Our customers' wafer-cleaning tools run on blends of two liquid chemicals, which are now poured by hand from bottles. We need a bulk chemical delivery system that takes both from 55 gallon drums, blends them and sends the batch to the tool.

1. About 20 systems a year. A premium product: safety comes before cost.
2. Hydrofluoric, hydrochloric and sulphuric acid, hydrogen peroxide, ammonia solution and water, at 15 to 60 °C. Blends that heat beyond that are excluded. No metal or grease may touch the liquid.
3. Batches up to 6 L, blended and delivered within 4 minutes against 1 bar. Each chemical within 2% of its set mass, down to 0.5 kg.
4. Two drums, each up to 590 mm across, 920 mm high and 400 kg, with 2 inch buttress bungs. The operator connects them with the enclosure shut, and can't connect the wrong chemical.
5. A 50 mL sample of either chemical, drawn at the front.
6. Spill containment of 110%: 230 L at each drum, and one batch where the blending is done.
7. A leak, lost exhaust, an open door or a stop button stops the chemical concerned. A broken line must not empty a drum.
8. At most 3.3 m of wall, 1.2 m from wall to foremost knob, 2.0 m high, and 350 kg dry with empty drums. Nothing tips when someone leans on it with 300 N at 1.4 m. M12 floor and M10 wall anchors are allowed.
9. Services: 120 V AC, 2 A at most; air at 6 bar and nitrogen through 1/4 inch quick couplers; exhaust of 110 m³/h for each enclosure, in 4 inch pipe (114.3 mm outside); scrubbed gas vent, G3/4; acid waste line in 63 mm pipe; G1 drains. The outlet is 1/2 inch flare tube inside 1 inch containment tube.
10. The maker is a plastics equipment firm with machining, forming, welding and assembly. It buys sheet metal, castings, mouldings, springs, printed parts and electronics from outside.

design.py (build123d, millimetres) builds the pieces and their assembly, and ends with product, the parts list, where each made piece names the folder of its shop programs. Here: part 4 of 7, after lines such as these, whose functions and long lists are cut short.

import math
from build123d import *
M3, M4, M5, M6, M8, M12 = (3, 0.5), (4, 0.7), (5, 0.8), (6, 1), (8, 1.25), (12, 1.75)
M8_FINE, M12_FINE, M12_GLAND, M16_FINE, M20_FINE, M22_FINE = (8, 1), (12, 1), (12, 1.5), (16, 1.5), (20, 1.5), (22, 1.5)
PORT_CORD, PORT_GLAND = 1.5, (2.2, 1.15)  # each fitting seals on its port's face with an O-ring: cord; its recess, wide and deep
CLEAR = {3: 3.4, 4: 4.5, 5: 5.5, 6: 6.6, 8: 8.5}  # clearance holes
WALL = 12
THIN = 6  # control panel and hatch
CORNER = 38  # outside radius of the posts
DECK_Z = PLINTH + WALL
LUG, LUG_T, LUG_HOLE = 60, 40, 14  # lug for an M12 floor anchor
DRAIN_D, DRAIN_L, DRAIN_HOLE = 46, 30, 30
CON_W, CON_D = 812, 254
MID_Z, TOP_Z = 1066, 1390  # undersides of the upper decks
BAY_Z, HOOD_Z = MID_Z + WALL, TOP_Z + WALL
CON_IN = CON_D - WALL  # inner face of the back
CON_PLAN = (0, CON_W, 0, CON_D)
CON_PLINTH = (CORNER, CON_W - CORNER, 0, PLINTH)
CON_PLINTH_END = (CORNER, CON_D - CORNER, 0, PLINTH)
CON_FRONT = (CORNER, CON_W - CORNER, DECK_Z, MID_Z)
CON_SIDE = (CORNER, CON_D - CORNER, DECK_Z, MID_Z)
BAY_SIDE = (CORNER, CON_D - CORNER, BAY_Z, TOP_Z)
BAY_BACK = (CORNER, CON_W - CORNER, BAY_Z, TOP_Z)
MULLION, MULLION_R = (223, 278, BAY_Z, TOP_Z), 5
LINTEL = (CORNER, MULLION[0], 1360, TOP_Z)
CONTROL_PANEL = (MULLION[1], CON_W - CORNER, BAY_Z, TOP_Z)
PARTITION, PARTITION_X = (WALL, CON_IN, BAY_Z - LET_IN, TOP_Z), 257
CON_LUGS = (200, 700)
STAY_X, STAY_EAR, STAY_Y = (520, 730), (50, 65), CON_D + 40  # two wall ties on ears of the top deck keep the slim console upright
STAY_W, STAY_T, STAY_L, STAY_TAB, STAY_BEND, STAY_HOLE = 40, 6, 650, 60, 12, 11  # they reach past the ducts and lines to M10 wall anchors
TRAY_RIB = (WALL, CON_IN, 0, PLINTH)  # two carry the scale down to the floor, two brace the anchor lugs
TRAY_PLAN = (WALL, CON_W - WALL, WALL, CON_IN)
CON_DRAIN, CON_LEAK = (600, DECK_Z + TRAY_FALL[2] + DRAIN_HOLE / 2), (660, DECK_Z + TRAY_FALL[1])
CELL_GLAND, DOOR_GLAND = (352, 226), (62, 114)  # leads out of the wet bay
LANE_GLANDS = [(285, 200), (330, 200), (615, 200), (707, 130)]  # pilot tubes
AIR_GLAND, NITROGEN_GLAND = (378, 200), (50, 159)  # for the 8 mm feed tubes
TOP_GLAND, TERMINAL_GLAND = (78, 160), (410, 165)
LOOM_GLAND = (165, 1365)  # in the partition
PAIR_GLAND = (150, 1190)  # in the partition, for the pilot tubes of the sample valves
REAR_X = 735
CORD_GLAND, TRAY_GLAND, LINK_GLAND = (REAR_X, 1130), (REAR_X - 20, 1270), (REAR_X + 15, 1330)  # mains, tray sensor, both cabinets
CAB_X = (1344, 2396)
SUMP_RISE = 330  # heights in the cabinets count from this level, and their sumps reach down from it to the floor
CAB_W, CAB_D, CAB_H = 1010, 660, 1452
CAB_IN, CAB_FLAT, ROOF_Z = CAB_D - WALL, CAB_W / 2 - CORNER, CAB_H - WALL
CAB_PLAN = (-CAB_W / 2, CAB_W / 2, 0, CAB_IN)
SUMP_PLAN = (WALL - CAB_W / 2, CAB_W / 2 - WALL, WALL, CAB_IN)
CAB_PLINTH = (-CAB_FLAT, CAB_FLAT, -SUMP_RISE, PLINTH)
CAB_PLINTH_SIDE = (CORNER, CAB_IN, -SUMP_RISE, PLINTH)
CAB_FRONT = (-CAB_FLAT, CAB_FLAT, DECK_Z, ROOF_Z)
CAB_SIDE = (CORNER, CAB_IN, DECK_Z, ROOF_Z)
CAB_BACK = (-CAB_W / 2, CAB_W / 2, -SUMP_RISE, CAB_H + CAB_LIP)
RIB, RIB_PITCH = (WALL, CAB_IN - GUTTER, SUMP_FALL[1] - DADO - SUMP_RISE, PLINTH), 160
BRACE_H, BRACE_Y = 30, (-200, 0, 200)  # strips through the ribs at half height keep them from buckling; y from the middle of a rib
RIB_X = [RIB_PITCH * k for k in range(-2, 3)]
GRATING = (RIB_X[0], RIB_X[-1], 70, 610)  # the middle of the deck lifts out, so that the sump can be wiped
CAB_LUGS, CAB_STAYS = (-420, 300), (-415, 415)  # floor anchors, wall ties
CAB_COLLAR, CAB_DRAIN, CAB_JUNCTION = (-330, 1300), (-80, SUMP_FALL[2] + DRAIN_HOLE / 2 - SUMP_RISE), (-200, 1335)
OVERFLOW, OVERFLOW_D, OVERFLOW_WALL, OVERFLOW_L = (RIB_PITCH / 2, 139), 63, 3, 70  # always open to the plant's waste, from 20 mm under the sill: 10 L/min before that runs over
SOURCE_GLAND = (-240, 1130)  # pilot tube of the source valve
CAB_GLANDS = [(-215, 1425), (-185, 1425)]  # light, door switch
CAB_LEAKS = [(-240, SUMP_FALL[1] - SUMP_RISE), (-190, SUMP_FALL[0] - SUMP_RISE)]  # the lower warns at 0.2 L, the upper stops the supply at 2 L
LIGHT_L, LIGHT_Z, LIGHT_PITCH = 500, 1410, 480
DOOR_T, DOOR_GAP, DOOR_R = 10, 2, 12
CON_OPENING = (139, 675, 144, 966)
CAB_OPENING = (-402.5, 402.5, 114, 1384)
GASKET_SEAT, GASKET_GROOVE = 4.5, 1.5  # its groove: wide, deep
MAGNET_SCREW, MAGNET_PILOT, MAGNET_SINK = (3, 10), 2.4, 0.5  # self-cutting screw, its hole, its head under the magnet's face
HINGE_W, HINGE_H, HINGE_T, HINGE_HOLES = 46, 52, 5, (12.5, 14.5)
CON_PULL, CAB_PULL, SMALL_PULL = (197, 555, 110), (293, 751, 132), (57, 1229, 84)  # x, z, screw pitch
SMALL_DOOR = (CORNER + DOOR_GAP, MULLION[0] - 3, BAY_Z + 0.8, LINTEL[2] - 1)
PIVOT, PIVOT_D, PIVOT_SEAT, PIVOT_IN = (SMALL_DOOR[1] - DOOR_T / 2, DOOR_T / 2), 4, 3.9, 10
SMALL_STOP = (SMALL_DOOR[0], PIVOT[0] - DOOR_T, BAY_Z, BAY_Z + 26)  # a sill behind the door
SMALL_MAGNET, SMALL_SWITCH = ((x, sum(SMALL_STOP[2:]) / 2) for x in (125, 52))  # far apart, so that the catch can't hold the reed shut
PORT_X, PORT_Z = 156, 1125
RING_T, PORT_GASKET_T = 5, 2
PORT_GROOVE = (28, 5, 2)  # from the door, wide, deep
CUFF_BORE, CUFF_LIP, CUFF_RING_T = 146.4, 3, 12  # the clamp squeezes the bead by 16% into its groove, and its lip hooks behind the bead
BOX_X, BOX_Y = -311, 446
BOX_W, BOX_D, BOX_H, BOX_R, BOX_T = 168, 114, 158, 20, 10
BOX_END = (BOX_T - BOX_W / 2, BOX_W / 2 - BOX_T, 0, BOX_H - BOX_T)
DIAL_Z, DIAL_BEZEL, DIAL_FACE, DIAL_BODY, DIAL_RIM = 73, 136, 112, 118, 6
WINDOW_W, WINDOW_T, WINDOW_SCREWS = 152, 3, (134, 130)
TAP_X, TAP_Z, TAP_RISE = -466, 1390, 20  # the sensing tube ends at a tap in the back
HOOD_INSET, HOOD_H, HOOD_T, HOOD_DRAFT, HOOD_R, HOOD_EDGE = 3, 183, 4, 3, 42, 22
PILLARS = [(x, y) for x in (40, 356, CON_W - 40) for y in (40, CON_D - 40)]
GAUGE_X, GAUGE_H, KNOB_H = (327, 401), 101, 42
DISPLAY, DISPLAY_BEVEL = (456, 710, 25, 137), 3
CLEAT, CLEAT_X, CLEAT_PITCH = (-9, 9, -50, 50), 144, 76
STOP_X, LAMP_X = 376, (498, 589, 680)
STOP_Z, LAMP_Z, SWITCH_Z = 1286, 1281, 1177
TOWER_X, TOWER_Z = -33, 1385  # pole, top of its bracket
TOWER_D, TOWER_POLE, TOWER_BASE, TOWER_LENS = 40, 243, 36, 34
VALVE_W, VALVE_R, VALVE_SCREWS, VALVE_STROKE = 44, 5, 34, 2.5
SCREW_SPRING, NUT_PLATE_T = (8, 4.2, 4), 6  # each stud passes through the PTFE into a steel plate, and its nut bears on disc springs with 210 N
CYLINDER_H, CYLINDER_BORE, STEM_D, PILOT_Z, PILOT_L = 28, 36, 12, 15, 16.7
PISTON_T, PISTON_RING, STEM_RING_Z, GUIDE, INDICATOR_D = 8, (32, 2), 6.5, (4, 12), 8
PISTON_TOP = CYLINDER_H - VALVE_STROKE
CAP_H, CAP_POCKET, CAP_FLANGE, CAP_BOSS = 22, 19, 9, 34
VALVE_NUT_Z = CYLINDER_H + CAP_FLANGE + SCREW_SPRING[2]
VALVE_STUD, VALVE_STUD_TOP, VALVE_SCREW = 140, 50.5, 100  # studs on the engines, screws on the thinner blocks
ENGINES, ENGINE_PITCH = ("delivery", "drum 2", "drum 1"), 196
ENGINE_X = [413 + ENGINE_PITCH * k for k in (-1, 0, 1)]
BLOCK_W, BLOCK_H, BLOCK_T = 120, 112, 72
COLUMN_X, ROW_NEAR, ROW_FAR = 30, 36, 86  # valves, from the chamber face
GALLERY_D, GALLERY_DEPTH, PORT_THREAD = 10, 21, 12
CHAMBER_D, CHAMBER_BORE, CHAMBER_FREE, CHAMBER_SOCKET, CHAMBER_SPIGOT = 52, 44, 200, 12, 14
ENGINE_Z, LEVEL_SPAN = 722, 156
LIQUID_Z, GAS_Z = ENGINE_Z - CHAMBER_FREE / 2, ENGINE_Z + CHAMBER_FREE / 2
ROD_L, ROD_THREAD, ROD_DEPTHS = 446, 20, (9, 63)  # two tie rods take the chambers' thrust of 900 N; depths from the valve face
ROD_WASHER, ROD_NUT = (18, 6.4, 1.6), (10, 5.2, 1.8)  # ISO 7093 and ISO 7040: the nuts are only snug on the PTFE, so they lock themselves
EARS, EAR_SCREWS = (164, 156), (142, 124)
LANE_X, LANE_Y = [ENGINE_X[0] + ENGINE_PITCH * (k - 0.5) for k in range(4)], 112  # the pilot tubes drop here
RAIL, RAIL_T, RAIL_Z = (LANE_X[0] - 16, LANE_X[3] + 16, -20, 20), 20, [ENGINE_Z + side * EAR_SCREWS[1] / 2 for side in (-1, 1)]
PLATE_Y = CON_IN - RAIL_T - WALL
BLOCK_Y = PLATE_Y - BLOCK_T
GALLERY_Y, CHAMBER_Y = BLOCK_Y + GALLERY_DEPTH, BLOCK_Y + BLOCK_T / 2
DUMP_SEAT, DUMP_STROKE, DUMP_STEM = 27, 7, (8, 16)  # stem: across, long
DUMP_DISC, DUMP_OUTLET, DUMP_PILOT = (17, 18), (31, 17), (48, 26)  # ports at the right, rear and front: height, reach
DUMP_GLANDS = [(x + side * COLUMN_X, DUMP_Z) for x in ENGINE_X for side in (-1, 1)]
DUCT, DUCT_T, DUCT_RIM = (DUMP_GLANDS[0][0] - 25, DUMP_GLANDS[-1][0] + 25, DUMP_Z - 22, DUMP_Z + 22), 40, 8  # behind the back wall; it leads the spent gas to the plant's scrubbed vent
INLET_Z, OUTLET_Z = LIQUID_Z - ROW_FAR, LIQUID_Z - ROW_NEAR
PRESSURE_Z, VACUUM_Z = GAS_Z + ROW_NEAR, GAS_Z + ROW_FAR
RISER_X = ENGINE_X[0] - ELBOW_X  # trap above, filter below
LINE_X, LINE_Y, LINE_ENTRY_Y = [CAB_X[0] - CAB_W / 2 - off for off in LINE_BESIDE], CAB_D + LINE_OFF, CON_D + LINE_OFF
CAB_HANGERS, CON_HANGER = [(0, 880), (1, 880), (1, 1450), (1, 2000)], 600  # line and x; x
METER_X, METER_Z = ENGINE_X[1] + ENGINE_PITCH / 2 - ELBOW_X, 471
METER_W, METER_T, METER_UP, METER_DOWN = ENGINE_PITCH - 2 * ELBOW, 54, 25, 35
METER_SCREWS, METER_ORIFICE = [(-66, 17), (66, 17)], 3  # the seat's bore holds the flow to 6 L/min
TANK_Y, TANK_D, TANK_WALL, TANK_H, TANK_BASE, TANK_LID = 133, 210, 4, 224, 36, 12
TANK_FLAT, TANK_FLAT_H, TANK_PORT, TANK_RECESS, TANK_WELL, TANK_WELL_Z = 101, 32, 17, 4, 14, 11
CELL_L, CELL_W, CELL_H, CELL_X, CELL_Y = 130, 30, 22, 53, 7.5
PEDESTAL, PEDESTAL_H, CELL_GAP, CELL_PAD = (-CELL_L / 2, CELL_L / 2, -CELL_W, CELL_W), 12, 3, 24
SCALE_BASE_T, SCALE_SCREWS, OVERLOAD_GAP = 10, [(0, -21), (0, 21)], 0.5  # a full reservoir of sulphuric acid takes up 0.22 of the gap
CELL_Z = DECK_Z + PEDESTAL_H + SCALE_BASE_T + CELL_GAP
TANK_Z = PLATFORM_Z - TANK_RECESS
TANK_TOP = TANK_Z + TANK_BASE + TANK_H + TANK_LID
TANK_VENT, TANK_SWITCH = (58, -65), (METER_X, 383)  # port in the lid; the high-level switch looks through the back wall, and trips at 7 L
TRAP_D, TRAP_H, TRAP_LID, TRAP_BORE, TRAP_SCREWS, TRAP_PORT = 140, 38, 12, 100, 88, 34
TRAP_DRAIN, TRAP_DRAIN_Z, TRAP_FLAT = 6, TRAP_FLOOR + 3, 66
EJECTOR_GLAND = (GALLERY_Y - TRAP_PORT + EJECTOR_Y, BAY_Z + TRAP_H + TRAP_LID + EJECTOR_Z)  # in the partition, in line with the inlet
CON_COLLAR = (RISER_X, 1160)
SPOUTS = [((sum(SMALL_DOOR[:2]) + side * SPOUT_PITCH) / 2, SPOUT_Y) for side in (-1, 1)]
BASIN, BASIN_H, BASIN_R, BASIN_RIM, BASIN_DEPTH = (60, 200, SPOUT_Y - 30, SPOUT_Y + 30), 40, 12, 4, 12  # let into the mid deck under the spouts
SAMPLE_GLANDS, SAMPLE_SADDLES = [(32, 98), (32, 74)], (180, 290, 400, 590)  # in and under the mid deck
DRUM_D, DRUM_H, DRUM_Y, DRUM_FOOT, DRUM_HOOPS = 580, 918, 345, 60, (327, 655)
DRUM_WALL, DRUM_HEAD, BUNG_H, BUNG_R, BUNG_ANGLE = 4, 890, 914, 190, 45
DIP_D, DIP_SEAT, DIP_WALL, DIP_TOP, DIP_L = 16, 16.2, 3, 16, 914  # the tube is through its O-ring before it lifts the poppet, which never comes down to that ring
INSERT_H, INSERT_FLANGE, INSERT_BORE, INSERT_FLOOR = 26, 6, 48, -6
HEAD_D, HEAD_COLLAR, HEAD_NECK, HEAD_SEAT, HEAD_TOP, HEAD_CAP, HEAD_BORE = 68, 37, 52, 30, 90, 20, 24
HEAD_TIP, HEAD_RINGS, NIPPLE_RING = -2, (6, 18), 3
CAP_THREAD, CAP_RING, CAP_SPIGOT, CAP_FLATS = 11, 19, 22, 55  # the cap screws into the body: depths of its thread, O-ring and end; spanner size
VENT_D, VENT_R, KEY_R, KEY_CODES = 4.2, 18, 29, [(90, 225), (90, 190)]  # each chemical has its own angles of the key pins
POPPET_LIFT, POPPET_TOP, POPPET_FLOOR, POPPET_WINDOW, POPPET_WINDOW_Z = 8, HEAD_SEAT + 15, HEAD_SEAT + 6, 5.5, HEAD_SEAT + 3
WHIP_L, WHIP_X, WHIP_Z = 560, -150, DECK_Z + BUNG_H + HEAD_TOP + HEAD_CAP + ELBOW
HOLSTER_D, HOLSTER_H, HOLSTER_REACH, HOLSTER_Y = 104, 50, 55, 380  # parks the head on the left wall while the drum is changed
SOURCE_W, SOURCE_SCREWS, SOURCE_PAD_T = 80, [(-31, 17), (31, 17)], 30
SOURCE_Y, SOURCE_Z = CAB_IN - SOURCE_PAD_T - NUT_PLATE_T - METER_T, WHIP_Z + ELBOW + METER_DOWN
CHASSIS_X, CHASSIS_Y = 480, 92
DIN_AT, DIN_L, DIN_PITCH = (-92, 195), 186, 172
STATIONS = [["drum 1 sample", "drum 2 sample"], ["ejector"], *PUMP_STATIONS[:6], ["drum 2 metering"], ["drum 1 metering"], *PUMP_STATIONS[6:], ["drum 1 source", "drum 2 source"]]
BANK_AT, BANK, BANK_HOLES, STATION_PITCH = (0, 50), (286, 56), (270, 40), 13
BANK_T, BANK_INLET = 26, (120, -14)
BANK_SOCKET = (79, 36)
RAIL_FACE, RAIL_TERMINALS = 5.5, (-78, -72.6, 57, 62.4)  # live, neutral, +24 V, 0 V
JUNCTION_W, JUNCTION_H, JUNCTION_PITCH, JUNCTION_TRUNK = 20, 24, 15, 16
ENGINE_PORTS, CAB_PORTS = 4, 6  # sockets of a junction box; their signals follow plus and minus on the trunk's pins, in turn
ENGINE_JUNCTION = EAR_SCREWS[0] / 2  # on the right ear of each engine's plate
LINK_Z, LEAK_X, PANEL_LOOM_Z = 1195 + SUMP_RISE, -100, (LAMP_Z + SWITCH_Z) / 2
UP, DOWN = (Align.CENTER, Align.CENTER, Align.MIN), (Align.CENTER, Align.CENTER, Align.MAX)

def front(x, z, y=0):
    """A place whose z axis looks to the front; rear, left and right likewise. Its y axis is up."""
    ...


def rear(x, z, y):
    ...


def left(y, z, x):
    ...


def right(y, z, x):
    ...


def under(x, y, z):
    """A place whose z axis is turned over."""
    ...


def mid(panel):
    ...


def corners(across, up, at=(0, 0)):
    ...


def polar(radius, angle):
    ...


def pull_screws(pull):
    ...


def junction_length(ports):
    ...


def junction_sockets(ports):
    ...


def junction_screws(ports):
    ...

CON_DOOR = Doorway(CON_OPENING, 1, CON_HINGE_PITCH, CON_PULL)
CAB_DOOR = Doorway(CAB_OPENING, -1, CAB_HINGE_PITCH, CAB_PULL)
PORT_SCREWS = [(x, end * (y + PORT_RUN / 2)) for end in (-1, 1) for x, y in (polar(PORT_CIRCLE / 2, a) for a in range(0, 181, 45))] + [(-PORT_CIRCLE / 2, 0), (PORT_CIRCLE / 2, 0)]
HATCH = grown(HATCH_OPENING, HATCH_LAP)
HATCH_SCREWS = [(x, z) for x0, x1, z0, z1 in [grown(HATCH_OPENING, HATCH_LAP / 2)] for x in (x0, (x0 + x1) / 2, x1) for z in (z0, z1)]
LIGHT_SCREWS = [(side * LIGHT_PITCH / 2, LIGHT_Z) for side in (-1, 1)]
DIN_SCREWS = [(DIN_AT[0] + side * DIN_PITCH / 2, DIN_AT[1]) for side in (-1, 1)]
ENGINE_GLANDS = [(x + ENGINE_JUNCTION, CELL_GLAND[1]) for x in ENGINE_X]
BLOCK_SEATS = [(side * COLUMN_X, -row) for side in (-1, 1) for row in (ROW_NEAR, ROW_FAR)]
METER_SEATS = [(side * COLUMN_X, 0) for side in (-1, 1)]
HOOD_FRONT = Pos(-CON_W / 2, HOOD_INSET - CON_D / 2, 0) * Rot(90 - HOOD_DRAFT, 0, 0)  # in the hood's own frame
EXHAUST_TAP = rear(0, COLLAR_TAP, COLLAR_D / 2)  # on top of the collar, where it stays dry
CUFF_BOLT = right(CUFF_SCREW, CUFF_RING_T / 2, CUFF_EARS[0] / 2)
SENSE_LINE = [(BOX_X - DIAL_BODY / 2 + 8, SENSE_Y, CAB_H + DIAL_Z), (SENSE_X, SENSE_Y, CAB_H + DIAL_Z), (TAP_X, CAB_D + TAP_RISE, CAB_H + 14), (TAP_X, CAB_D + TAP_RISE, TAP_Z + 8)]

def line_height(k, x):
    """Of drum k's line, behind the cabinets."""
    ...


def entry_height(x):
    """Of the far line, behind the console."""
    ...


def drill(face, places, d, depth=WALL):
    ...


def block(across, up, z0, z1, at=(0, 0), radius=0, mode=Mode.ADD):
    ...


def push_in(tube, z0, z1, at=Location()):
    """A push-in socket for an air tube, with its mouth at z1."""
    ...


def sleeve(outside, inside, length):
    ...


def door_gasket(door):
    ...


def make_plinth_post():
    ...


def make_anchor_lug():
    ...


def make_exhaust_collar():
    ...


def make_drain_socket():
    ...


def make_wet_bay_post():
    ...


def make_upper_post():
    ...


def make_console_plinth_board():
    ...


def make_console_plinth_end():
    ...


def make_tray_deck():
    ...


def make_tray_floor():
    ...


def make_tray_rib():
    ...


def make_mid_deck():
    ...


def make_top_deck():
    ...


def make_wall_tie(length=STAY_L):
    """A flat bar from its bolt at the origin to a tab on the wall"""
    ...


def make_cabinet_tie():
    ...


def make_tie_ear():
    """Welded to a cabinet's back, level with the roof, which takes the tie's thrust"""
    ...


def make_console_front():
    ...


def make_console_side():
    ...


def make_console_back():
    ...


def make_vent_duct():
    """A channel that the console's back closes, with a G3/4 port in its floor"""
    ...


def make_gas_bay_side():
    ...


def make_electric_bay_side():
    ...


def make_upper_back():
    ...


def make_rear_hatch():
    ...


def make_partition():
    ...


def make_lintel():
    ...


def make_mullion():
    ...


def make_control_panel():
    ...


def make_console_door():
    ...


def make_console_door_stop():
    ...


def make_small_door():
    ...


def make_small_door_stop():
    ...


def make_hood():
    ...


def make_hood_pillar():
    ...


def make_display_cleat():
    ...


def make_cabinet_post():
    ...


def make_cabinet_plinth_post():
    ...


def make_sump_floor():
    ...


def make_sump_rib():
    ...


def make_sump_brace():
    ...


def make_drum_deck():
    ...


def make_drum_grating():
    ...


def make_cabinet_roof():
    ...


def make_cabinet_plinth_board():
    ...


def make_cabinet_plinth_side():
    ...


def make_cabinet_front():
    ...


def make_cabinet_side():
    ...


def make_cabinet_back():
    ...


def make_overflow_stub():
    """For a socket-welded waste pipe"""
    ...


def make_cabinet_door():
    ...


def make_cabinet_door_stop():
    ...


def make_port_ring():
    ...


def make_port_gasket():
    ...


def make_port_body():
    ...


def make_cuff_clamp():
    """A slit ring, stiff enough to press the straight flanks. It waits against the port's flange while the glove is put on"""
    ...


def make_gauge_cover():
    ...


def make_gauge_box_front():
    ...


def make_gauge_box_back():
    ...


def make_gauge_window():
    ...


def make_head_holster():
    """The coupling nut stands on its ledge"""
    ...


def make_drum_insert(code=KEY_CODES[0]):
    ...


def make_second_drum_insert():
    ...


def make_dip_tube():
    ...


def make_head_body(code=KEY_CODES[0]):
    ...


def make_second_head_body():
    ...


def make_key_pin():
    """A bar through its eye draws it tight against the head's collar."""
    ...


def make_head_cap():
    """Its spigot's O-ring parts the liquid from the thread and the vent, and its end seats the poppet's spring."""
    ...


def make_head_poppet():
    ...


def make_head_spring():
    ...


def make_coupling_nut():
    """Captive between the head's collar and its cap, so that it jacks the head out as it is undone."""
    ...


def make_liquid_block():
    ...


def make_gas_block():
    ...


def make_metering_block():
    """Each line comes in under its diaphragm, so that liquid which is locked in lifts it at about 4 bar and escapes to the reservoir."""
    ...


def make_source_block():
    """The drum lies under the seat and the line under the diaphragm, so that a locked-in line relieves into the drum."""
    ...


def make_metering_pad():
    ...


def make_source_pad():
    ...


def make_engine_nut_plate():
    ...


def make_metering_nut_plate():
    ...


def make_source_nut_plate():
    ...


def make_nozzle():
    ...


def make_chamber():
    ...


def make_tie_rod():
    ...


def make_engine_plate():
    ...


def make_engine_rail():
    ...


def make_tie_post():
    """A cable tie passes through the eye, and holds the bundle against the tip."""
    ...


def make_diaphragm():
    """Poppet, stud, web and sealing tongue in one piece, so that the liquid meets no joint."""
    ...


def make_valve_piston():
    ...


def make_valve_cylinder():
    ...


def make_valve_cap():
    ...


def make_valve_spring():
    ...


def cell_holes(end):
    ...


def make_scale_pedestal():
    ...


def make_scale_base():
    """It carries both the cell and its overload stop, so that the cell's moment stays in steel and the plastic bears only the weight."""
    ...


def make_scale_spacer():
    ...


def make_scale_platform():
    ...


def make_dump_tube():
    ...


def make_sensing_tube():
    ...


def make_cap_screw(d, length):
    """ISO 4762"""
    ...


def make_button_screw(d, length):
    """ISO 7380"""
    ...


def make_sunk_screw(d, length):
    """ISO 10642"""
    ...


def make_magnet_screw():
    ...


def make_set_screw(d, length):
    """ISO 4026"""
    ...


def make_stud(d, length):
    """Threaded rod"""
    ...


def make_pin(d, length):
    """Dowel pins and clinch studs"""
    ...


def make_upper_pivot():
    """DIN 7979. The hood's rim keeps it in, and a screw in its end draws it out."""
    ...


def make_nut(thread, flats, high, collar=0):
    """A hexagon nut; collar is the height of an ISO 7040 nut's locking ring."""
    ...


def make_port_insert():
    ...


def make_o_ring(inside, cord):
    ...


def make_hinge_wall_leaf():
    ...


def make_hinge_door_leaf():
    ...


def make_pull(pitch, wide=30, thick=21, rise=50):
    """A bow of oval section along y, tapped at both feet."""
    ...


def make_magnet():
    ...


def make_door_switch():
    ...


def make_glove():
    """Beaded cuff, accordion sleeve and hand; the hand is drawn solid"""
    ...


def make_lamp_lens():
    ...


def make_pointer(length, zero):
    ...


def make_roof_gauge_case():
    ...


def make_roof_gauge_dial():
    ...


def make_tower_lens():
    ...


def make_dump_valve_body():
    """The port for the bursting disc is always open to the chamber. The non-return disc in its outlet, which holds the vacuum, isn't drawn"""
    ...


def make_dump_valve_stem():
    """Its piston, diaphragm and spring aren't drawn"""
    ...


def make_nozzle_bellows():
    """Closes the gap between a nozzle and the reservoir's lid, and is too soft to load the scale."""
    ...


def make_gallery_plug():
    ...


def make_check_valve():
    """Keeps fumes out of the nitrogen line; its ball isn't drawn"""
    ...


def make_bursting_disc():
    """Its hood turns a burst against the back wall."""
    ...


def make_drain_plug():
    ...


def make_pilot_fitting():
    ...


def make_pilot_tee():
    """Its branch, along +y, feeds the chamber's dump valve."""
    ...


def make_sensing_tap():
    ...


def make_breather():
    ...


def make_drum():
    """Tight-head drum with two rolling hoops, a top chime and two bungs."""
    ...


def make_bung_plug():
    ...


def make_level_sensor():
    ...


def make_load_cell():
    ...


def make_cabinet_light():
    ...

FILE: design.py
def make_din_rail():
    with BuildPart() as part:
        block(DIN_L, 27, 0, 7.5)
        block(DIN_L, 35, 6.5, 7.5)  # EN 60715, 35 x 7.5
        block(DIN_L, 25, 1, 7.5, mode=Mode.SUBTRACT)
        drill(Pos(-DIN_AT[0], -DIN_AT[1], 1), DIN_SCREWS, CLEAR[4])
    return part.part


def wire_entry(device, side):
    """The middle of a rail device's row of wire mouths, above (side 1) or below (-1)."""
    return (rear if side > 0 else front)(0, RAIL_FACE + 0.55 * device["shoulder"], side * device["height"] / 2)


def make_rail_device(device):
    """Its lips take the flanges of an EN 60715 rail, whose face is at RAIL_FACE."""
    width, poles = device["width"], device["poles"]
    with BuildPart() as part:
        block(width, device["height"], 0, RAIL_FACE + device["shoulder"])
        block(width, device["nose"], 0, RAIL_FACE + device["depth"])
        block(width, 32, 0, RAIL_FACE, mode=Mode.SUBTRACT)
        block(width, 35.2, RAIL_FACE - 1.2, RAIL_FACE, mode=Mode.SUBTRACT)
        for side in (-1, 1) if poles else ():
            drill(wire_entry(device, side), [((k - (poles - 1) / 2) * device["pitch"], 0) for k in range(poles)], 3.6, 4)
    return part.part


def make_junction_box(ports):
    """M8 sockets for sensors, and one at its end for the cable to the board."""
    with BuildPart() as part:
        block(JUNCTION_W, junction_length(ports), 0, JUNCTION_H, radius=3)
        drill(Pos(0, 0, JUNCTION_H), junction_sockets(ports), M8_FINE[0], 7)
        drill(rear(0, JUNCTION_TRUNK, junction_length(ports) / 2), [(0, 0)], M8_FINE[0], 7)
        drill(Pos(0, 0, JUNCTION_H), junction_screws(ports), CLEAR[4], JUNCTION_H)
    return part.part


def bank_outlet(station, row):
    return (len(STATIONS) // 2 - station) * STATION_PITCH, -8 - 12 * row


def make_pilot_bank():
    """Each outlet has its own solenoid, so that a chamber is let down before its inlet opens, and charged before its outlet does."""
    with BuildPart() as part:
        block(*BANK, 0, 6, radius=3)
        block(BANK[0] - 30, BANK[1], 6, BANK_T)
        drill(Pos(0, 0, 6), corners(*BANK_HOLES), CLEAR[4])
        with Locations((0, 14, BANK_T)):
            with GridLocations(STATION_PITCH, 0, len(STATIONS), 1):
                Box(10, 28, 30, align=UP)
        drill(Pos(0, 0, BANK_T), [bank_outlet(s, row) for s, names in enumerate(STATIONS) for row in range(len(names))], 4)
        push_in(8, BANK_T, BANK_T + 14, Pos(*BANK_INLET))
        block(54, 16, 6, BANK_T, BANK_SOCKET)
        block(49, 6.5, BANK_T - 6.5, BANK_T, BANK_SOCKET, mode=Mode.SUBTRACT)  # header for a 34-way ribbon
    return part.part


# ======== Assembly

if __name__ == "__main__":
    cabinets = [Pos(x, 0, SUMP_RISE) for x in CAB_X]
    doorways = [(Location(), CON_DOOR)] + [(unit, CAB_DOOR) for unit in cabinets]
    console_corners = [Pos(x, y) * Rot(0, 0, 90 * k) for k, (x, y) in enumerate([(CORNER, CORNER), (CON_W - CORNER, CORNER), (CON_W - CORNER, CON_D - CORNER), (CORNER, CON_D - CORNER)])]

    cabinet_corners = [unit * Pos(side * CAB_FLAT, CORNER) * Rot(0, 0, turn) for unit in cabinets for side, turn in ((-1, 0), (1, 90))]
    hinges = [unit * front(*at) * Rot(0, 0, 90 + 90 * door.side) for unit, door in doorways for at in door.hinges]
    pull_backs = [unit * rear(*at, DOOR_T) for unit, door in doorways for at in pull_screws(door.pull)] + [rear(*at, DOOR_T) for at in pull_screws(SMALL_PULL)]
    catch_magnets = [unit * front(*at, WALL) for unit, door in doorways for at in door.magnets] + [front(*SMALL_MAGNET, WALL)]
    door_magnets = [unit * rear(*at, WALL) for unit, door in doorways for at in (*door.magnets, door.switch)] + [rear(*at, WALL) for at in (SMALL_MAGNET, SMALL_SWITCH)]
    ports = [unit * front(side * PORT_X, PORT_Z) for unit in cabinets for side in (-1, 1)]
    port_backs = [port * under(0, 0, -DOOR_T - PORT_GASKET_T) for port in ports]
    cuffs = [port * Pos(0, 0, PORT_GROOVE[0] - CUFF_LIP) for port in port_backs]
    stays = [Pos(x, STAY_Y, HOOD_Z) for x in STAY_X]
    cabinet_stays = [unit * Pos(x, CAB_D + STAY_Y - CON_D, CAB_H) for unit in cabinets for x in CAB_STAYS]
    collars = [rear(*CON_COLLAR, CON_D)] + [unit * rear(*CAB_COLLAR, CAB_D) for unit in cabinets]
    roof_gauges = [unit * front(BOX_X, CAB_H + DIAL_Z, BOX_Y) for unit in cabinets]
    drains = [rear(*CON_DRAIN, CON_D)] + [unit * rear(*CAB_DRAIN, CAB_D) for unit in cabinets]
    drums = [unit * Pos(0, DRUM_Y, DECK_Z) for unit in cabinets]
    bungs = [drum * Pos(*polar(BUNG_R, BUNG_ANGLE), BUNG_H) for drum in drums]
    hood = Pos(*mid(CON_PLAN), HOOD_Z)
    gauges, regulators = ([hood * HOOD_FRONT * Pos(x, h) for x in GAUGE_X] for h in (GAUGE_H, KNOB_H))
    terminal = hood * HOOD_FRONT * Pos(*mid(DISPLAY), -HOOD_T)
    stop, main_switch = front(STOP_X, STOP_Z), front(STOP_X, SWITCH_Z)
    lamps, selectors = ([front(x, z) for x in LAMP_X] for z in (LAMP_Z, SWITCH_Z))
    tower = Pos(TOWER_X, CON_D / 2, TOWER_Z)
    lenses = [tower * Pos(0, 0, TOWER_POLE + TOWER_BASE + k * TOWER_LENS) for k in range(4)]
    liquid_blocks = [front(x, LIQUID_Z, BLOCK_Y) for x in ENGINE_X]
    gas_blocks = [front(x, GAS_Z, BLOCK_Y) * Rot(0, 0, 180) for x in ENGINE_X]
    engine_blocks = [at for pair in zip(liquid_blocks, gas_blocks) for at in pair]
    meter = front(METER_X, METER_Z, BLOCK_Y)
    sources = [unit * front(WHIP_X, SOURCE_Z, SOURCE_Y) for unit in cabinets]
    valves = [at * Pos(*seat) * Rot(0, 0, 180 * (seat[0] < 0)) for at, seats in [(at, BLOCK_SEATS) for at in engine_blocks] + [(meter, METER_SEATS)] for seat in seats] + sources
    DUTIES = ("A outlet", "A inlet", "B outlet", "B inlet", "B pressure", "B vacuum", "A pressure", "A vacuum")
    valve_names = [f"{engine} {duty}" for engine in ENGINES for duty in DUTIES] + ["drum 2 metering", "drum 1 metering", "drum 1 source", "drum 2 source"]
    teed = [k for k, name in enumerate(valve_names) if name.endswith("pressure")]
    plain = [k for k in range(len(valves)) if k not in teed]
    engine_valves = len(engine_blocks) * len(BLOCK_SEATS)
    chambers = [Pos(x + side * COLUMN_X, CHAMBER_Y, ENGINE_Z) for x in ENGINE_X for side in (-1, 1)]
    rods = [Pos(x, BLOCK_Y + depth, ENGINE_Z) for x in ENGINE_X for depth in ROD_DEPTHS]
    rod_ends = [rod * end * Pos(0, 0, CHAMBER_FREE / 2 + BLOCK_H) for rod in rods for end in (Location(), under(0, 0, 0))]
    samplers = [Pos(*at, TOP_Z) for at in SPOUTS]
    sample_ports = [right(GALLERY_Y, OUTLET_Z, x + BLOCK_W / 2) for x in ENGINE_X[::-1]]  # the delivery engine's is plugged
    scale_at, tank = Pos(METER_X, TANK_Y, CELL_Z), Pos(METER_X, TANK_Y, TANK_Z)
    trap = Pos(RISER_X, GALLERY_Y, BAY_Z)
    trap_top = trap * Pos(0, 0, TRAP_H + TRAP_LID)
    cock, ejector = trap * front(0, TRAP_DRAIN_Z, -TRAP_FLAT), trap_top * Pos(0, -TRAP_PORT)
    dumps = [chamber * Pos(0, 0, CHAMBER_FREE / 2 + BLOCK_H) for chamber in chambers]
    discs = [dump * right(0, *DUMP_DISC) * Rot(0, 0, -90) for dump in dumps]
    chassis = rear(CHASSIS_X, BAY_Z, CHASSIS_Y)
    rail = chassis * Pos(*DIN_AT, 7.5 - RAIL_FACE)
    down = Rot(0, 0, 180)
    junctions = [front(x + ENGINE_JUNCTION, ENGINE_Z, PLATE_Y) for x in ENGINE_X] + [unit * rear(*CAB_JUNCTION, CAB_D) * down for unit in cabinets]
    junction_ports = [ENGINE_PORTS] * len(ENGINE_X) + [CAB_PORTS] * len(CAB_X)
    exhaust_switches = [collar * EXHAUST_TAP for collar in collars]
    door_switches = [unit * rear(*door.switch, 2 * WALL) for unit, door in doorways] + [rear(*SMALL_SWITCH, 2 * WALL)]
    leak_sensors = [unit * rear(*at, CAB_D) for unit in cabinets for at in CAB_LEAKS] + [rear(*CON_LEAK, CON_D), trap_top * Pos(-TRAP_PORT, 0)]
    glands = {"Lead": [Pos(*DOOR_GLAND, BAY_Z), right(*EJECTOR_GLAND, PARTITION_X), *[unit * rear(*at, CAB_D) for unit in cabinets for at in (*CAB_GLANDS, SOURCE_GLAND)]],
              "Trunk": [*[Pos(*at, BAY_Z) for at in (*ENGINE_GLANDS, CELL_GLAND)], Pos(*TERMINAL_GLAND, HOOD_Z), *[Pos(*at, BAY_Z) for at in SAMPLE_GLANDS]],
              "Cord": [rear(*CORD_GLAND, CON_D), Pos(*AIR_GLAND, HOOD_Z), Pos(*NITROGEN_GLAND, BAY_Z), *[front(*at, CON_IN) for at in DUMP_GLANDS]],
              "Cable": [*[Pos(*at, BAY_Z) for at in LANE_GLANDS[::3]], right(*LOOM_GLAND, PARTITION_X)],
              "Link": [rear(*LINK_GLAND, CON_D)], "Sensor": [rear(*TRAY_GLAND, CON_D)], "Pair": [right(*PAIR_GLAND, PARTITION_X)]}
    RIGHTWARD, REARWARD, UPWARD = Vector(1, 0, 0), Vector(0, 1, 0), Vector(0, 0, 1)
    saddles = {  # the panel, the place on it, the way out of it, the way of the cable
        **{f"engine {n}": ("Console back-1", (x, CON_IN, 990), -REARWARD, UPWARD) for n, (x, _) in enumerate(ENGINE_GLANDS, 1)},
        **{f"cell {n}": ("Console back-1", (CELL_GLAND[0] - 12, CON_IN, z), -REARWARD, UPWARD) for n, z in enumerate((230, 440, 990), 1)},
        **{f"tray {n}": ("Console back-1", (REAR_X, CON_D, z), REARWARD, -UPWARD) for n, z in enumerate((1030, 620, 220), 1)},
        **{f"exhaust {n}": ("Console back-1", (x, CON_D, 1030), REARWARD, -RIGHTWARD) for n, x in enumerate((600, 280), 1)},
        **{f"panel {n}": ("Control panel-1", (x - 45, WALL, PANEL_LOOM_Z), REARWARD, RIGHTWARD) for n, x in enumerate(LAMP_X, 1)},
        **{f"rear {n}": ("Top deck-1", (x, 195, TOP_Z), -UPWARD, RIGHTWARD) for n, x in enumerate((520, 660), 1)},
        **{f"mains {n}": ("Mid deck-1", (x, 66, BAY_Z), UPWARD, -RIGHTWARD) for n, x in enumerate((570, 440), 1)},
        **{f"sample {n}": ("Mid deck-1", (x, SAMPLE_GLANDS[0][1], MID_Z), -UPWARD, RIGHTWARD) for n, x in enumerate(SAMPLE_SADDLES, 1)},
        "mains top": ("Top deck-1", (635, 96, TOP_Z), -UPWARD, -REARWARD),
        "stop": ("Top deck-1", (500, 50, TOP_Z), -UPWARD, RIGHTWARD),
        "gas bay": ("Top deck-1", (160, LOOM_GLAND[0], TOP_Z), -UPWARD, -RIGHTWARD),
        "partition": ("Partition-1", (PARTITION_X - WALL, 120, 1280), -RIGHTWARD, UPWARD),
        "tank": ("Console back-1", (580, CON_D, 350), REARWARD, -RIGHTWARD),
        "link side": ("Cabinet side-1", (CAB_X[0] - CAB_W / 2, 540, LINK_Z), -RIGHTWARD, REARWARD),
        **{f"link {n}": (f"Cabinet back-{k + 1}", (CAB_X[k] + x, CAB_D, LINK_Z), REARWARD, RIGHTWARD) for n, (k, x) in enumerate(((0, -430), (0, -290), (0, 80), (0, 450), (1, -290)), 1)},
    }
    for k, x in enumerate(CAB_X, 1):
        saddles |= {f"leak {k}{n}": (f"Cabinet back-{k}", (x + LEAK_X, CAB_D, z), REARWARD, UPWARD) for n, z in zip("abcde", (230, 530, 830, 1140, 1120 + SUMP_RISE))}
        saddles |= {f"light {k}{n}": (f"Cabinet roof-{k}", (x + CAB_GLANDS[0][0], y, ROOF_Z + SUMP_RISE), -UPWARD, REARWARD) for n, y in zip("ab", (160, 410))}
        saddles |= {f"door {k}{n}": (f"Cabinet roof-{k}", (x + along, y, ROOF_Z + SUMP_RISE), -UPWARD, way) for n, along, y, way in (
            ("a", CAB_DOOR.switch[0], 200, REARWARD), ("b", 250, 540, -RIGHTWARD), ("c", -60, 540, -RIGHTWARD))}
    elbows = [*[left(GALLERY_Y, OUTLET_Z, x - BLOCK_W / 2) * down for x in ENGINE_X],
              *[right(GALLERY_Y, INLET_Z, x + BLOCK_W / 2) * Rot(0, 0, turn) for x, turn in zip(ENGINE_X, (180, -90, -90))],
              left(GALLERY_Y, VACUUM_Z, ENGINE_X[0] - BLOCK_W / 2),
              left(GALLERY_Y, METER_Z, METER_X - METER_W / 2), right(GALLERY_Y, METER_Z, METER_X + METER_W / 2),
              *[bung * Pos(0, 0, HEAD_TOP + HEAD_CAP) * Rot(0, 0, 90) for bung in bungs],
              *[unit * right(SOURCE_Y + GALLERY_DEPTH, SOURCE_Z, WHIP_X + SOURCE_W / 2) * Rot(0, 0, 90) for unit in cabinets],
              *[unit * under(WHIP_X, SOURCE_Y + BLOCK_T / 2, SOURCE_Z - METER_DOWN) for unit in cabinets],
              Pos(METER_X, TANK_Y, TANK_TOP) * Pos(*TANK_VENT) * Rot(0, 0, -90)]
    gas_elbows = [at * turn for x in ENGINE_X[:2] for z, turn in ((PRESSURE_Z, down), (VACUUM_Z, Location()))
                  for at in (right(GALLERY_Y, z, x + BLOCK_W / 2), left(GALLERY_Y, z, x + ENGINE_PITCH - BLOCK_W / 2))]
    unions = [trap * under(0, 0, 0), tank * left(0, TANK_PORT, -TANK_FLAT), under(*mid(BASIN), BAY_Z - BASIN_H)]
    plugs = [right(GALLERY_Y, z, ENGINE_X[2] + BLOCK_W / 2) for z in (PRESSURE_Z, VACUUM_Z)] + sample_ports[2:]
    gas_inlet = left(GALLERY_Y, PRESSURE_Z, ENGINE_X[0] - BLOCK_W / 2)
    sealed = {  # each size of O-ring, and the fittings that carry it
        "Fitting seal": {"Flare elbow": elbows, "Gas elbow": gas_elbows, "Sample elbow": sample_ports[:2], "Flare union": unions, "Gallery plug": plugs, "Check valve": [gas_inlet]},
        "Small fitting seal": {"Dump valve body": dumps, "Bursting disc": discs, "Ejector": [ejector], "Stopcock body": [cock]},
        "Sensor seal": {"Leak sensor": leak_sensors[:-1], "Trap sensor": leak_sensors[-1:]},
        "Drain seal": {"Drain plug": [drain * Pos(0, 0, DRAIN_L) for drain in drains]}}
    seals = {seal: [at * Pos(0, 0, PORT_GLAND[1] / 2) for places in fittings.values() for at in places] for seal, fittings in sealed.items()}
    hangers = [right(LINE_Y, line_height(k, x), x + WALL / 2) for k, x in CAB_HANGERS] + [right(LINE_ENTRY_Y, entry_height(CON_HANGER), CON_HANGER + WALL / 2)]

    def each(piece, places, *offsets):
        """A copy of the piece at each offset from each place."""
        return [place * (offset if isinstance(offset, Location) else Pos(*offset)) * piece for place in places for offset in offsets or [Location()]]

    def raised(places, z):
        return [(*place, z) for place in places]

    lens, lamp_lens = make_tower_lens(), make_lamp_lens()

    assembly = Compound(children=[
        Pos(*mid(CON_PLAN), DECK_Z) * make_tray_deck(),  # Tray deck-1
        Pos(*mid(TRAY_PLAN), DECK_Z) * make_tray_floor(),  # Tray floor-1
        *each(make_plinth_post(), console_corners),  # Plinth post
        *each(make_cabinet_plinth_post(), cabinet_corners, (0, 0, -SUMP_RISE)),  # Cabinet plinth post
        *each(make_console_plinth_board(), [front(*mid(CON_PLINTH)), rear(*mid(CON_PLINTH), CON_D)]),  # Console plinth board
        *each(make_console_plinth_end(), [left(*mid(CON_PLINTH_END), 0), right(*mid(CON_PLINTH_END), CON_W)]),  # Console plinth end
        *each(make_tray_rib(), [right(*mid(TRAY_RIB), x + WALL / 2) for x in (METER_X - CELL_X, METER_X + CELL_X, *CON_LUGS)]),  # Tray rib
        *each(make_anchor_lug(), [Pos(x, CON_D) for x in CON_LUGS] + [unit * Pos(x, CAB_D, -SUMP_RISE) for unit in cabinets for x in CAB_LUGS], (0, LUG / 2, LUG_T)),  # Anchor lug
        *each(make_wet_bay_post(), console_corners, (0, 0, DECK_Z)),  # Wet bay post
        front(*mid(CON_FRONT)) * make_console_front(),  # Console front-1
        *each(make_console_side(), [left(*mid(CON_SIDE), 0), right(*mid(CON_SIDE), CON_W)]),  # Console side
        front(*mid(CON_FRONT), CON_IN) * make_console_back(),  # Console back-1
        Pos(*mid(CON_PLAN), BAY_Z) * make_mid_deck(),  # Mid deck-1
        *each(make_upper_post(), console_corners, (0, 0, BAY_Z)),  # Upper post
        left(*mid(BAY_SIDE), 0) * make_gas_bay_side(),  # Gas bay side-1
        right(*mid(BAY_SIDE), CON_W) * make_electric_bay_side(),  # Electric bay side-1
        front(*mid(BAY_BACK), CON_IN) * make_upper_back(),  # Upper back-1
        right(*mid(PARTITION), PARTITION_X) * make_partition(),  # Partition-1
        front(*mid(LINTEL)) * make_lintel(),  # Lintel-1
        front(*mid(MULLION)) * make_mullion(),  # Mullion-1
        front(*mid(CONTROL_PANEL)) * make_control_panel(),  # Control panel-1
        hood * make_top_deck(),  # Top deck-1
        *each(make_wall_tie(), stays),  # Wall tie
        *each(make_cabinet_tie(), cabinet_stays),  # Cabinet tie
        *each(make_tie_ear(), cabinet_stays, (0, CON_D - STAY_Y)),  # Tie ear
        *each(make_cap_screw(8, 30), stays + cabinet_stays, (0, 0, STAY_T)),  # Wall tie screw
        *each(make_nut(M8, 13, 6.8, 2.7), stays + cabinet_stays, under(0, 0, -WALL)),  # Wall tie nut
        *each(make_hood_pillar(), [Pos(*at, HOOD_Z) for at in PILLARS]),  # Hood pillar
        hood * make_hood(),  # Hood-1
        *each(make_button_screw(4, 16), [Pos(*at, HOOD_Z + HOOD_H) for at in PILLARS]),  # Hood screw
        *each(make_display_cleat(), [terminal], (-CLEAT_X, 0), (CLEAT_X, 0)),  # Display cleat
        front(*mid(HATCH), CON_D) * make_rear_hatch(),  # Rear hatch-1
        *each(make_button_screw(4, 16), [rear(*at, CON_D + THIN) for at in HATCH_SCREWS]),  # Hatch screw
        *each(make_exhaust_collar(), collars),  # Exhaust collar
        front(*mid(DUCT), CON_D) * make_vent_duct(),  # Vent duct-1
        *each(make_overflow_stub(), cabinets, rear(*OVERFLOW, CAB_IN)),  # Overflow stub
        *each(make_drain_socket(), drains),  # Drain socket
        *each(make_drain_plug(), drains, (0, 0, DRAIN_L)),  # Drain plug

        *each(make_sump_floor(), cabinets, (*mid(SUMP_PLAN), -SUMP_RISE)),  # Sump floor
        *each(make_sump_rib(), cabinets, *[right(*mid(RIB), x + WALL / 2) for x in RIB_X]),  # Sump rib
        *each(make_sump_brace(), cabinets, *[front(0, mid(RIB)[1], mid(RIB)[0] + y - WALL / 2) for y in BRACE_Y]),  # Sump brace
        *each(make_cabinet_plinth_board(), cabinets, front(*mid(CAB_PLINTH))),  # Cabinet plinth board
        *each(make_cabinet_plinth_side(), cabinets, left(*mid(CAB_PLINTH_SIDE), -CAB_W / 2), right(*mid(CAB_PLINTH_SIDE), CAB_W / 2)),  # Cabinet plinth side
        *each(make_drum_deck(), cabinets, (*mid(CAB_PLAN), DECK_Z)),  # Drum deck
        *each(make_drum_grating(), cabinets, (*mid(GRATING), DECK_Z)),  # Drum grating
        *each(make_cabinet_post(), cabinet_corners, (0, 0, DECK_Z)),  # Cabinet post
        *each(make_cabinet_front(), cabinets, front(*mid(CAB_FRONT))),  # Cabinet front
        *each(make_cabinet_side(), cabinets, left(*mid(CAB_SIDE), -CAB_W / 2), right(*mid(CAB_SIDE), CAB_W / 2)),  # Cabinet side
        *each(make_cabinet_back(), cabinets, front(*mid(CAB_BACK), CAB_IN)),  # Cabinet back
        *each(make_cabinet_roof(), cabinets, (*mid(CAB_PLAN), CAB_H)),  # Cabinet roof
        *each(make_head_holster(), cabinets, (WALL + HOLSTER_REACH - CAB_W / 2, HOLSTER_Y, WHIP_Z - HOLSTER_H)),  # Head holster
        *each(make_cabinet_light(), cabinets, rear(0, LIGHT_Z, 2 * WALL)),  # Cabinet light
        *each(make_button_screw(4, 12), cabinets, *[rear(*at, 2 * WALL + 3) for at in LIGHT_SCREWS]),  # Light screw
        *each(make_gauge_cover(), roof_gauges, (0, -DIAL_Z)),  # Gauge cover
        *each(make_gauge_box_front(), roof_gauges, (0, mid(BOX_END)[1] - DIAL_Z)),  # Gauge box front
        *each(make_gauge_box_back(), roof_gauges, (0, mid(BOX_END)[1] - DIAL_Z, WALL - BOX_D)),  # Gauge box back
        *each(make_roof_gauge_case(), roof_gauges),  # Roof gauge case
        *each(make_roof_gauge_dial(), roof_gauges, (0, 0, -DIAL_RIM)),  # Roof gauge dial
        *each(make_pointer(62, 40), roof_gauges, (0, -36, -DIAL_RIM)),  # Roof gauge pointer
        *each(make_gauge_window(), roof_gauges, (0, 0, WINDOW_T)),  # Gauge window
        *each(make_button_screw(4, 12), roof_gauges, *raised(corners(*WINDOW_SCREWS), WINDOW_T)),  # Window screw
        *each(make_sensing_tube(), cabinets, SENSE_LINE[0]),  # Sensing tube
        *each(make_sensing_tap(), cabinets, rear(TAP_X, TAP_Z, CAB_D)),  # Sensing tap

        front(*mid(CON_DOOR.frame), WALL) * make_console_door_stop(),  # Console door stop-1
        *each(make_cabinet_door_stop(), cabinets, front(*mid(CAB_DOOR.frame), WALL)),  # Cabinet door stop
        front(*mid(CON_OPENING), WALL + GASKET_GROOVE) * door_gasket(CON_DOOR),  # Console gasket-1
        *each(door_gasket(CAB_DOOR), cabinets, front(*mid(CAB_OPENING), WALL + GASKET_GROOVE)),  # Cabinet gasket
        front(*mid(CON_OPENING)) * make_console_door(),  # Console door-1
        *each(make_cabinet_door(), cabinets, front(*mid(CAB_OPENING))),  # Cabinet door
        *each(make_hinge_wall_leaf(), hinges),  # Hinge wall leaf
        *each(make_hinge_door_leaf(), hinges),  # Hinge door leaf
        *each(make_sunk_screw(4, 16), [unit * front(*at, -HINGE_T) for unit, door in doorways for at in door.wall_screws]),  # Hinge wall screw
        *each(make_sunk_screw(4, 14), [unit * front(*at, -HINGE_T) for unit, door in doorways for at in door.leaf_screws]),  # Hinge door screw
        front(*CON_PULL[:2]) * make_pull(CON_PULL[2]),  # Console pull-1
        *each(make_pull(CAB_PULL[2]), cabinets, front(*CAB_PULL[:2])),  # Cabinet pull
        front(*SMALL_PULL[:2]) * make_pull(SMALL_PULL[2], 22, 15, 41),  # Small pull-1
        *each(make_button_screw(6, 20), pull_backs),  # Pull screw
        *each(make_magnet(), catch_magnets),  # Catch magnet
        *each(make_magnet_screw(), catch_magnets, (0, 0, -MAGNET_SINK)),  # Catch screw
        *each(make_magnet(), door_magnets),  # Door magnet
        *each(make_magnet_screw(), door_magnets, (0, 0, -MAGNET_SINK)),  # Magnet screw
        *each(make_door_switch(), door_switches),  # Door switch
        front(*mid(SMALL_DOOR)) * make_small_door(),  # Small door-1
        front(*mid(SMALL_STOP), WALL) * make_small_door_stop(),  # Small door stop-1
        Pos(*PIVOT, BAY_Z - PIVOT_IN) * make_pin(PIVOT_D, 16),  # Lower pivot-1
        Pos(*PIVOT, LINTEL[2] - PIVOT_IN) * make_upper_pivot(),  # Upper pivot-1
        Pos(*PIVOT, BAY_Z) * sleeve(9, 4.3, 0.8),  # Pivot washer-1

        *each(make_port_gasket(), ports, (0, 0, PORT_GASKET_T), (0, 0, -DOOR_T)),  # Port gasket
        *each(make_port_ring(), ports, (0, 0, PORT_GASKET_T + RING_T)),  # Port ring
        *each(make_port_body(), port_backs),  # Port body
        *each(make_port_insert(), ports, *raised(PORT_SCREWS, -DOOR_T - PORT_GASKET_T)),  # Port insert
        *each(make_button_screw(5, 25), ports, *raised(PORT_SCREWS, PORT_GASKET_T + RING_T)),  # Port screw
        *each(make_glove(), port_backs),  # Glove
        *each(make_cuff_clamp(), cuffs),  # Cuff clamp
        *each(make_cap_screw(5, 40), cuffs, CUFF_BOLT),  # Cuff screw

        *each(make_drum(), drums),  # Drum
        *each(make_bung_plug(), drums, (*polar(BUNG_R, BUNG_ANGLE + 180), BUNG_H)),  # Bung plug
        *each(make_o_ring(64, 3), bungs, (0, 0, -1.2)),  # Bung seal
        bungs[0] * make_drum_insert(),  # Drum insert-1
        bungs[1] * make_second_drum_insert(),  # Second drum insert-1
        *each(make_dip_tube(), bungs, (0, 0, DIP_TOP - DIP_L)),  # Dip tube
        *each(make_key_pin(), [bung * under(*polar(KEY_R, a), INSERT_H) for bung, code in zip(bungs, KEY_CODES) for a in code]),  # Key pin
        bungs[0] * make_head_body(),  # Head body-1
        bungs[1] * make_second_head_body(),  # Second head body-1
        *each(make_head_cap(), bungs, (0, 0, HEAD_TOP)),  # Head cap
        *each(make_o_ring(44, 2), bungs, *[(0, 0, z) for z in HEAD_RINGS]),  # Head seal
        *each(make_o_ring(16, 2), bungs, (0, 0, NIPPLE_RING)),  # Nipple seal
        *each(make_head_poppet(), bungs),  # Head poppet
        *each(make_o_ring(14, 2.5), bungs, (0, 0, HEAD_SEAT + POPPET_LIFT + 1.25)),  # Poppet seal
        *each(make_head_spring(), bungs, (0, 0, POPPET_TOP)),  # Head spring
        *each(make_o_ring(20, 2), bungs, (0, 0, HEAD_TOP - CAP_RING)),  # Cap seal
        *each(make_coupling_nut(), bungs),  # Coupling nut
        *each(make_breather(), bungs, (VENT_R, 0, HEAD_TOP + HEAD_CAP)),  # Breather

        *each(make_engine_rail(), [front(mid(RAIL)[0], z, CON_IN - RAIL_T) for z in RAIL_Z]),  # Engine rail
        *each(make_tie_post(), [front(x, z, CON_IN - RAIL_T) for x in LANE_X for z in RAIL_Z]),  # Tie post
        *each(make_engine_plate(), [front(x, ENGINE_Z, PLATE_Y) for x in ENGINE_X]),  # Engine plate
        *each(make_cap_screw(6, 25), [front(x, ENGINE_Z, PLATE_Y) for x in ENGINE_X], *corners(*EAR_SCREWS)),  # Plate screw
        *each(make_liquid_block(), liquid_blocks),  # Liquid block
        *each(make_gas_block(), gas_blocks),  # Gas block
        *each(make_engine_nut_plate(), engine_blocks, (0, 0, -BLOCK_T - WALL)),  # Engine nut plate
        *each(make_tie_rod(), rods),  # Tie rod
        *each(sleeve(*ROD_WASHER), rod_ends),  # Rod washer
        *each(make_nut(M6, *ROD_NUT), rod_ends, (0, 0, ROD_WASHER[2])),  # Rod nut
        *each(make_chamber(), chambers),  # Chamber
        *each(make_o_ring(48, 2), chambers, *[(0, 0, end * (CHAMBER_FREE + CHAMBER_SOCKET) / 2) for end in (-1, 1)]),  # Chamber seal
        *each(make_level_sensor(), chambers, *[(0, 0, end * LEVEL_SPAN / 2) for end in (-1, 1)]),  # Level sensor
        *each(make_dump_valve_body(), dumps),  # Dump valve body
        *each(make_dump_valve_stem(), dumps, (0, 0, DUMP_SEAT + DUMP_STROKE)),  # Dump valve stem
        *each(make_dump_tube(), dumps, rear(0, *DUMP_OUTLET)),  # Dump tube
        *each(make_bursting_disc(), discs),  # Bursting disc
        *each(make_diaphragm(), valves),  # Diaphragm
        *each(make_valve_piston(), valves),  # Valve piston
        *each(make_o_ring(*PISTON_RING), valves, (0, 0, PISTON_TOP - PISTON_T / 2)),  # Piston seal
        *each(make_o_ring(9, 1.5), valves, (0, 0, STEM_RING_Z)),  # Stem seal
        *each(make_valve_cylinder(), valves),  # Valve cylinder
        *each(make_valve_spring(), valves, (0, 0, PISTON_TOP)),  # Valve spring
        *each(make_valve_cap(), valves, (0, 0, CYLINDER_H)),  # Valve cap
        *each(sleeve(*SCREW_SPRING), valves, *raised(corners(VALVE_SCREWS, VALVE_SCREWS), CYLINDER_H + CAP_FLANGE)),  # Disc spring stack
        *each(make_stud(4, VALVE_STUD), valves[:engine_valves], *raised(corners(VALVE_SCREWS, VALVE_SCREWS), VALVE_STUD_TOP)),  # Valve stud
        *each(make_cap_screw(4, VALVE_SCREW), valves[engine_valves:], *raised(corners(VALVE_SCREWS, VALVE_SCREWS), VALVE_NUT_Z)),  # Valve screw
        *each(make_nut(M4, 7, 3.2), valves[:engine_valves], *raised(corners(VALVE_SCREWS, VALVE_SCREWS), VALVE_NUT_Z)),  # Valve nut
        *each(make_pilot_fitting(), [valves[k] for k in plain], right(0, PILOT_Z, VALVE_W / 2)),  # Pilot fitting
        *each(make_pilot_tee(), [valves[k] for k in teed], right(0, PILOT_Z, VALVE_W / 2)),  # Pilot tee
        *each(make_gallery_plug(), plugs),  # Gallery plug
        gas_inlet * make_check_valve(),  # Check valve-1

        meter * Pos(0, 0, -METER_T - NUT_PLATE_T) * make_metering_pad(),  # Metering pad-1
        meter * Pos(0, 0, -METER_T) * make_metering_nut_plate(),  # Metering nut plate-1
        meter * make_metering_block(),  # Metering block-1
        *each(make_cap_screw(6, 80), [meter], *METER_SCREWS),  # Metering screw
        *each(make_source_pad(), sources, (0, 0, -METER_T - NUT_PLATE_T)),  # Source pad
        *each(make_source_nut_plate(), sources, (0, 0, -METER_T)),  # Source nut plate
        *each(make_source_block(), sources),  # Source block
        *each(make_cap_screw(6, 80), sources, *SOURCE_SCREWS),  # Source screw
        *each(make_nozzle(), [under(METER_X + x, CHAMBER_Y, METER_Z - METER_DOWN) for x, _ in METER_SEATS]),  # Nozzle
        *each(make_nozzle_bellows(), [Pos(METER_X + x, CHAMBER_Y, TANK_TOP) for x, _ in METER_SEATS]),  # Nozzle bellows
        Pos(METER_X, TANK_Y, DECK_Z + PEDESTAL_H) * make_scale_pedestal(),  # Scale pedestal-1
        scale_at * Pos(0, 0, -CELL_GAP) * make_scale_base(),  # Scale base-1
        *each(make_cap_screw(6, 25), [scale_at], *raised(SCALE_SCREWS, -CELL_GAP)),  # Scale base screw
        scale_at * Pos(CELL_X, 0, -OVERLOAD_GAP) * make_set_screw(6, 12),  # Overload stop-1
        scale_at * make_load_cell(),  # Load cell-1
        *each(make_cap_screw(6, 35), [scale_at], *raised(cell_holes(-1), CELL_H)),  # Cell screw
        *each(make_scale_spacer(), [scale_at], (CELL_X, 0, CELL_H + CELL_GAP), (-CELL_X, 0, 0)),  # Scale spacer
        tank * Pos(0, 0, TANK_RECESS) * make_scale_platform(),  # Scale platform-1
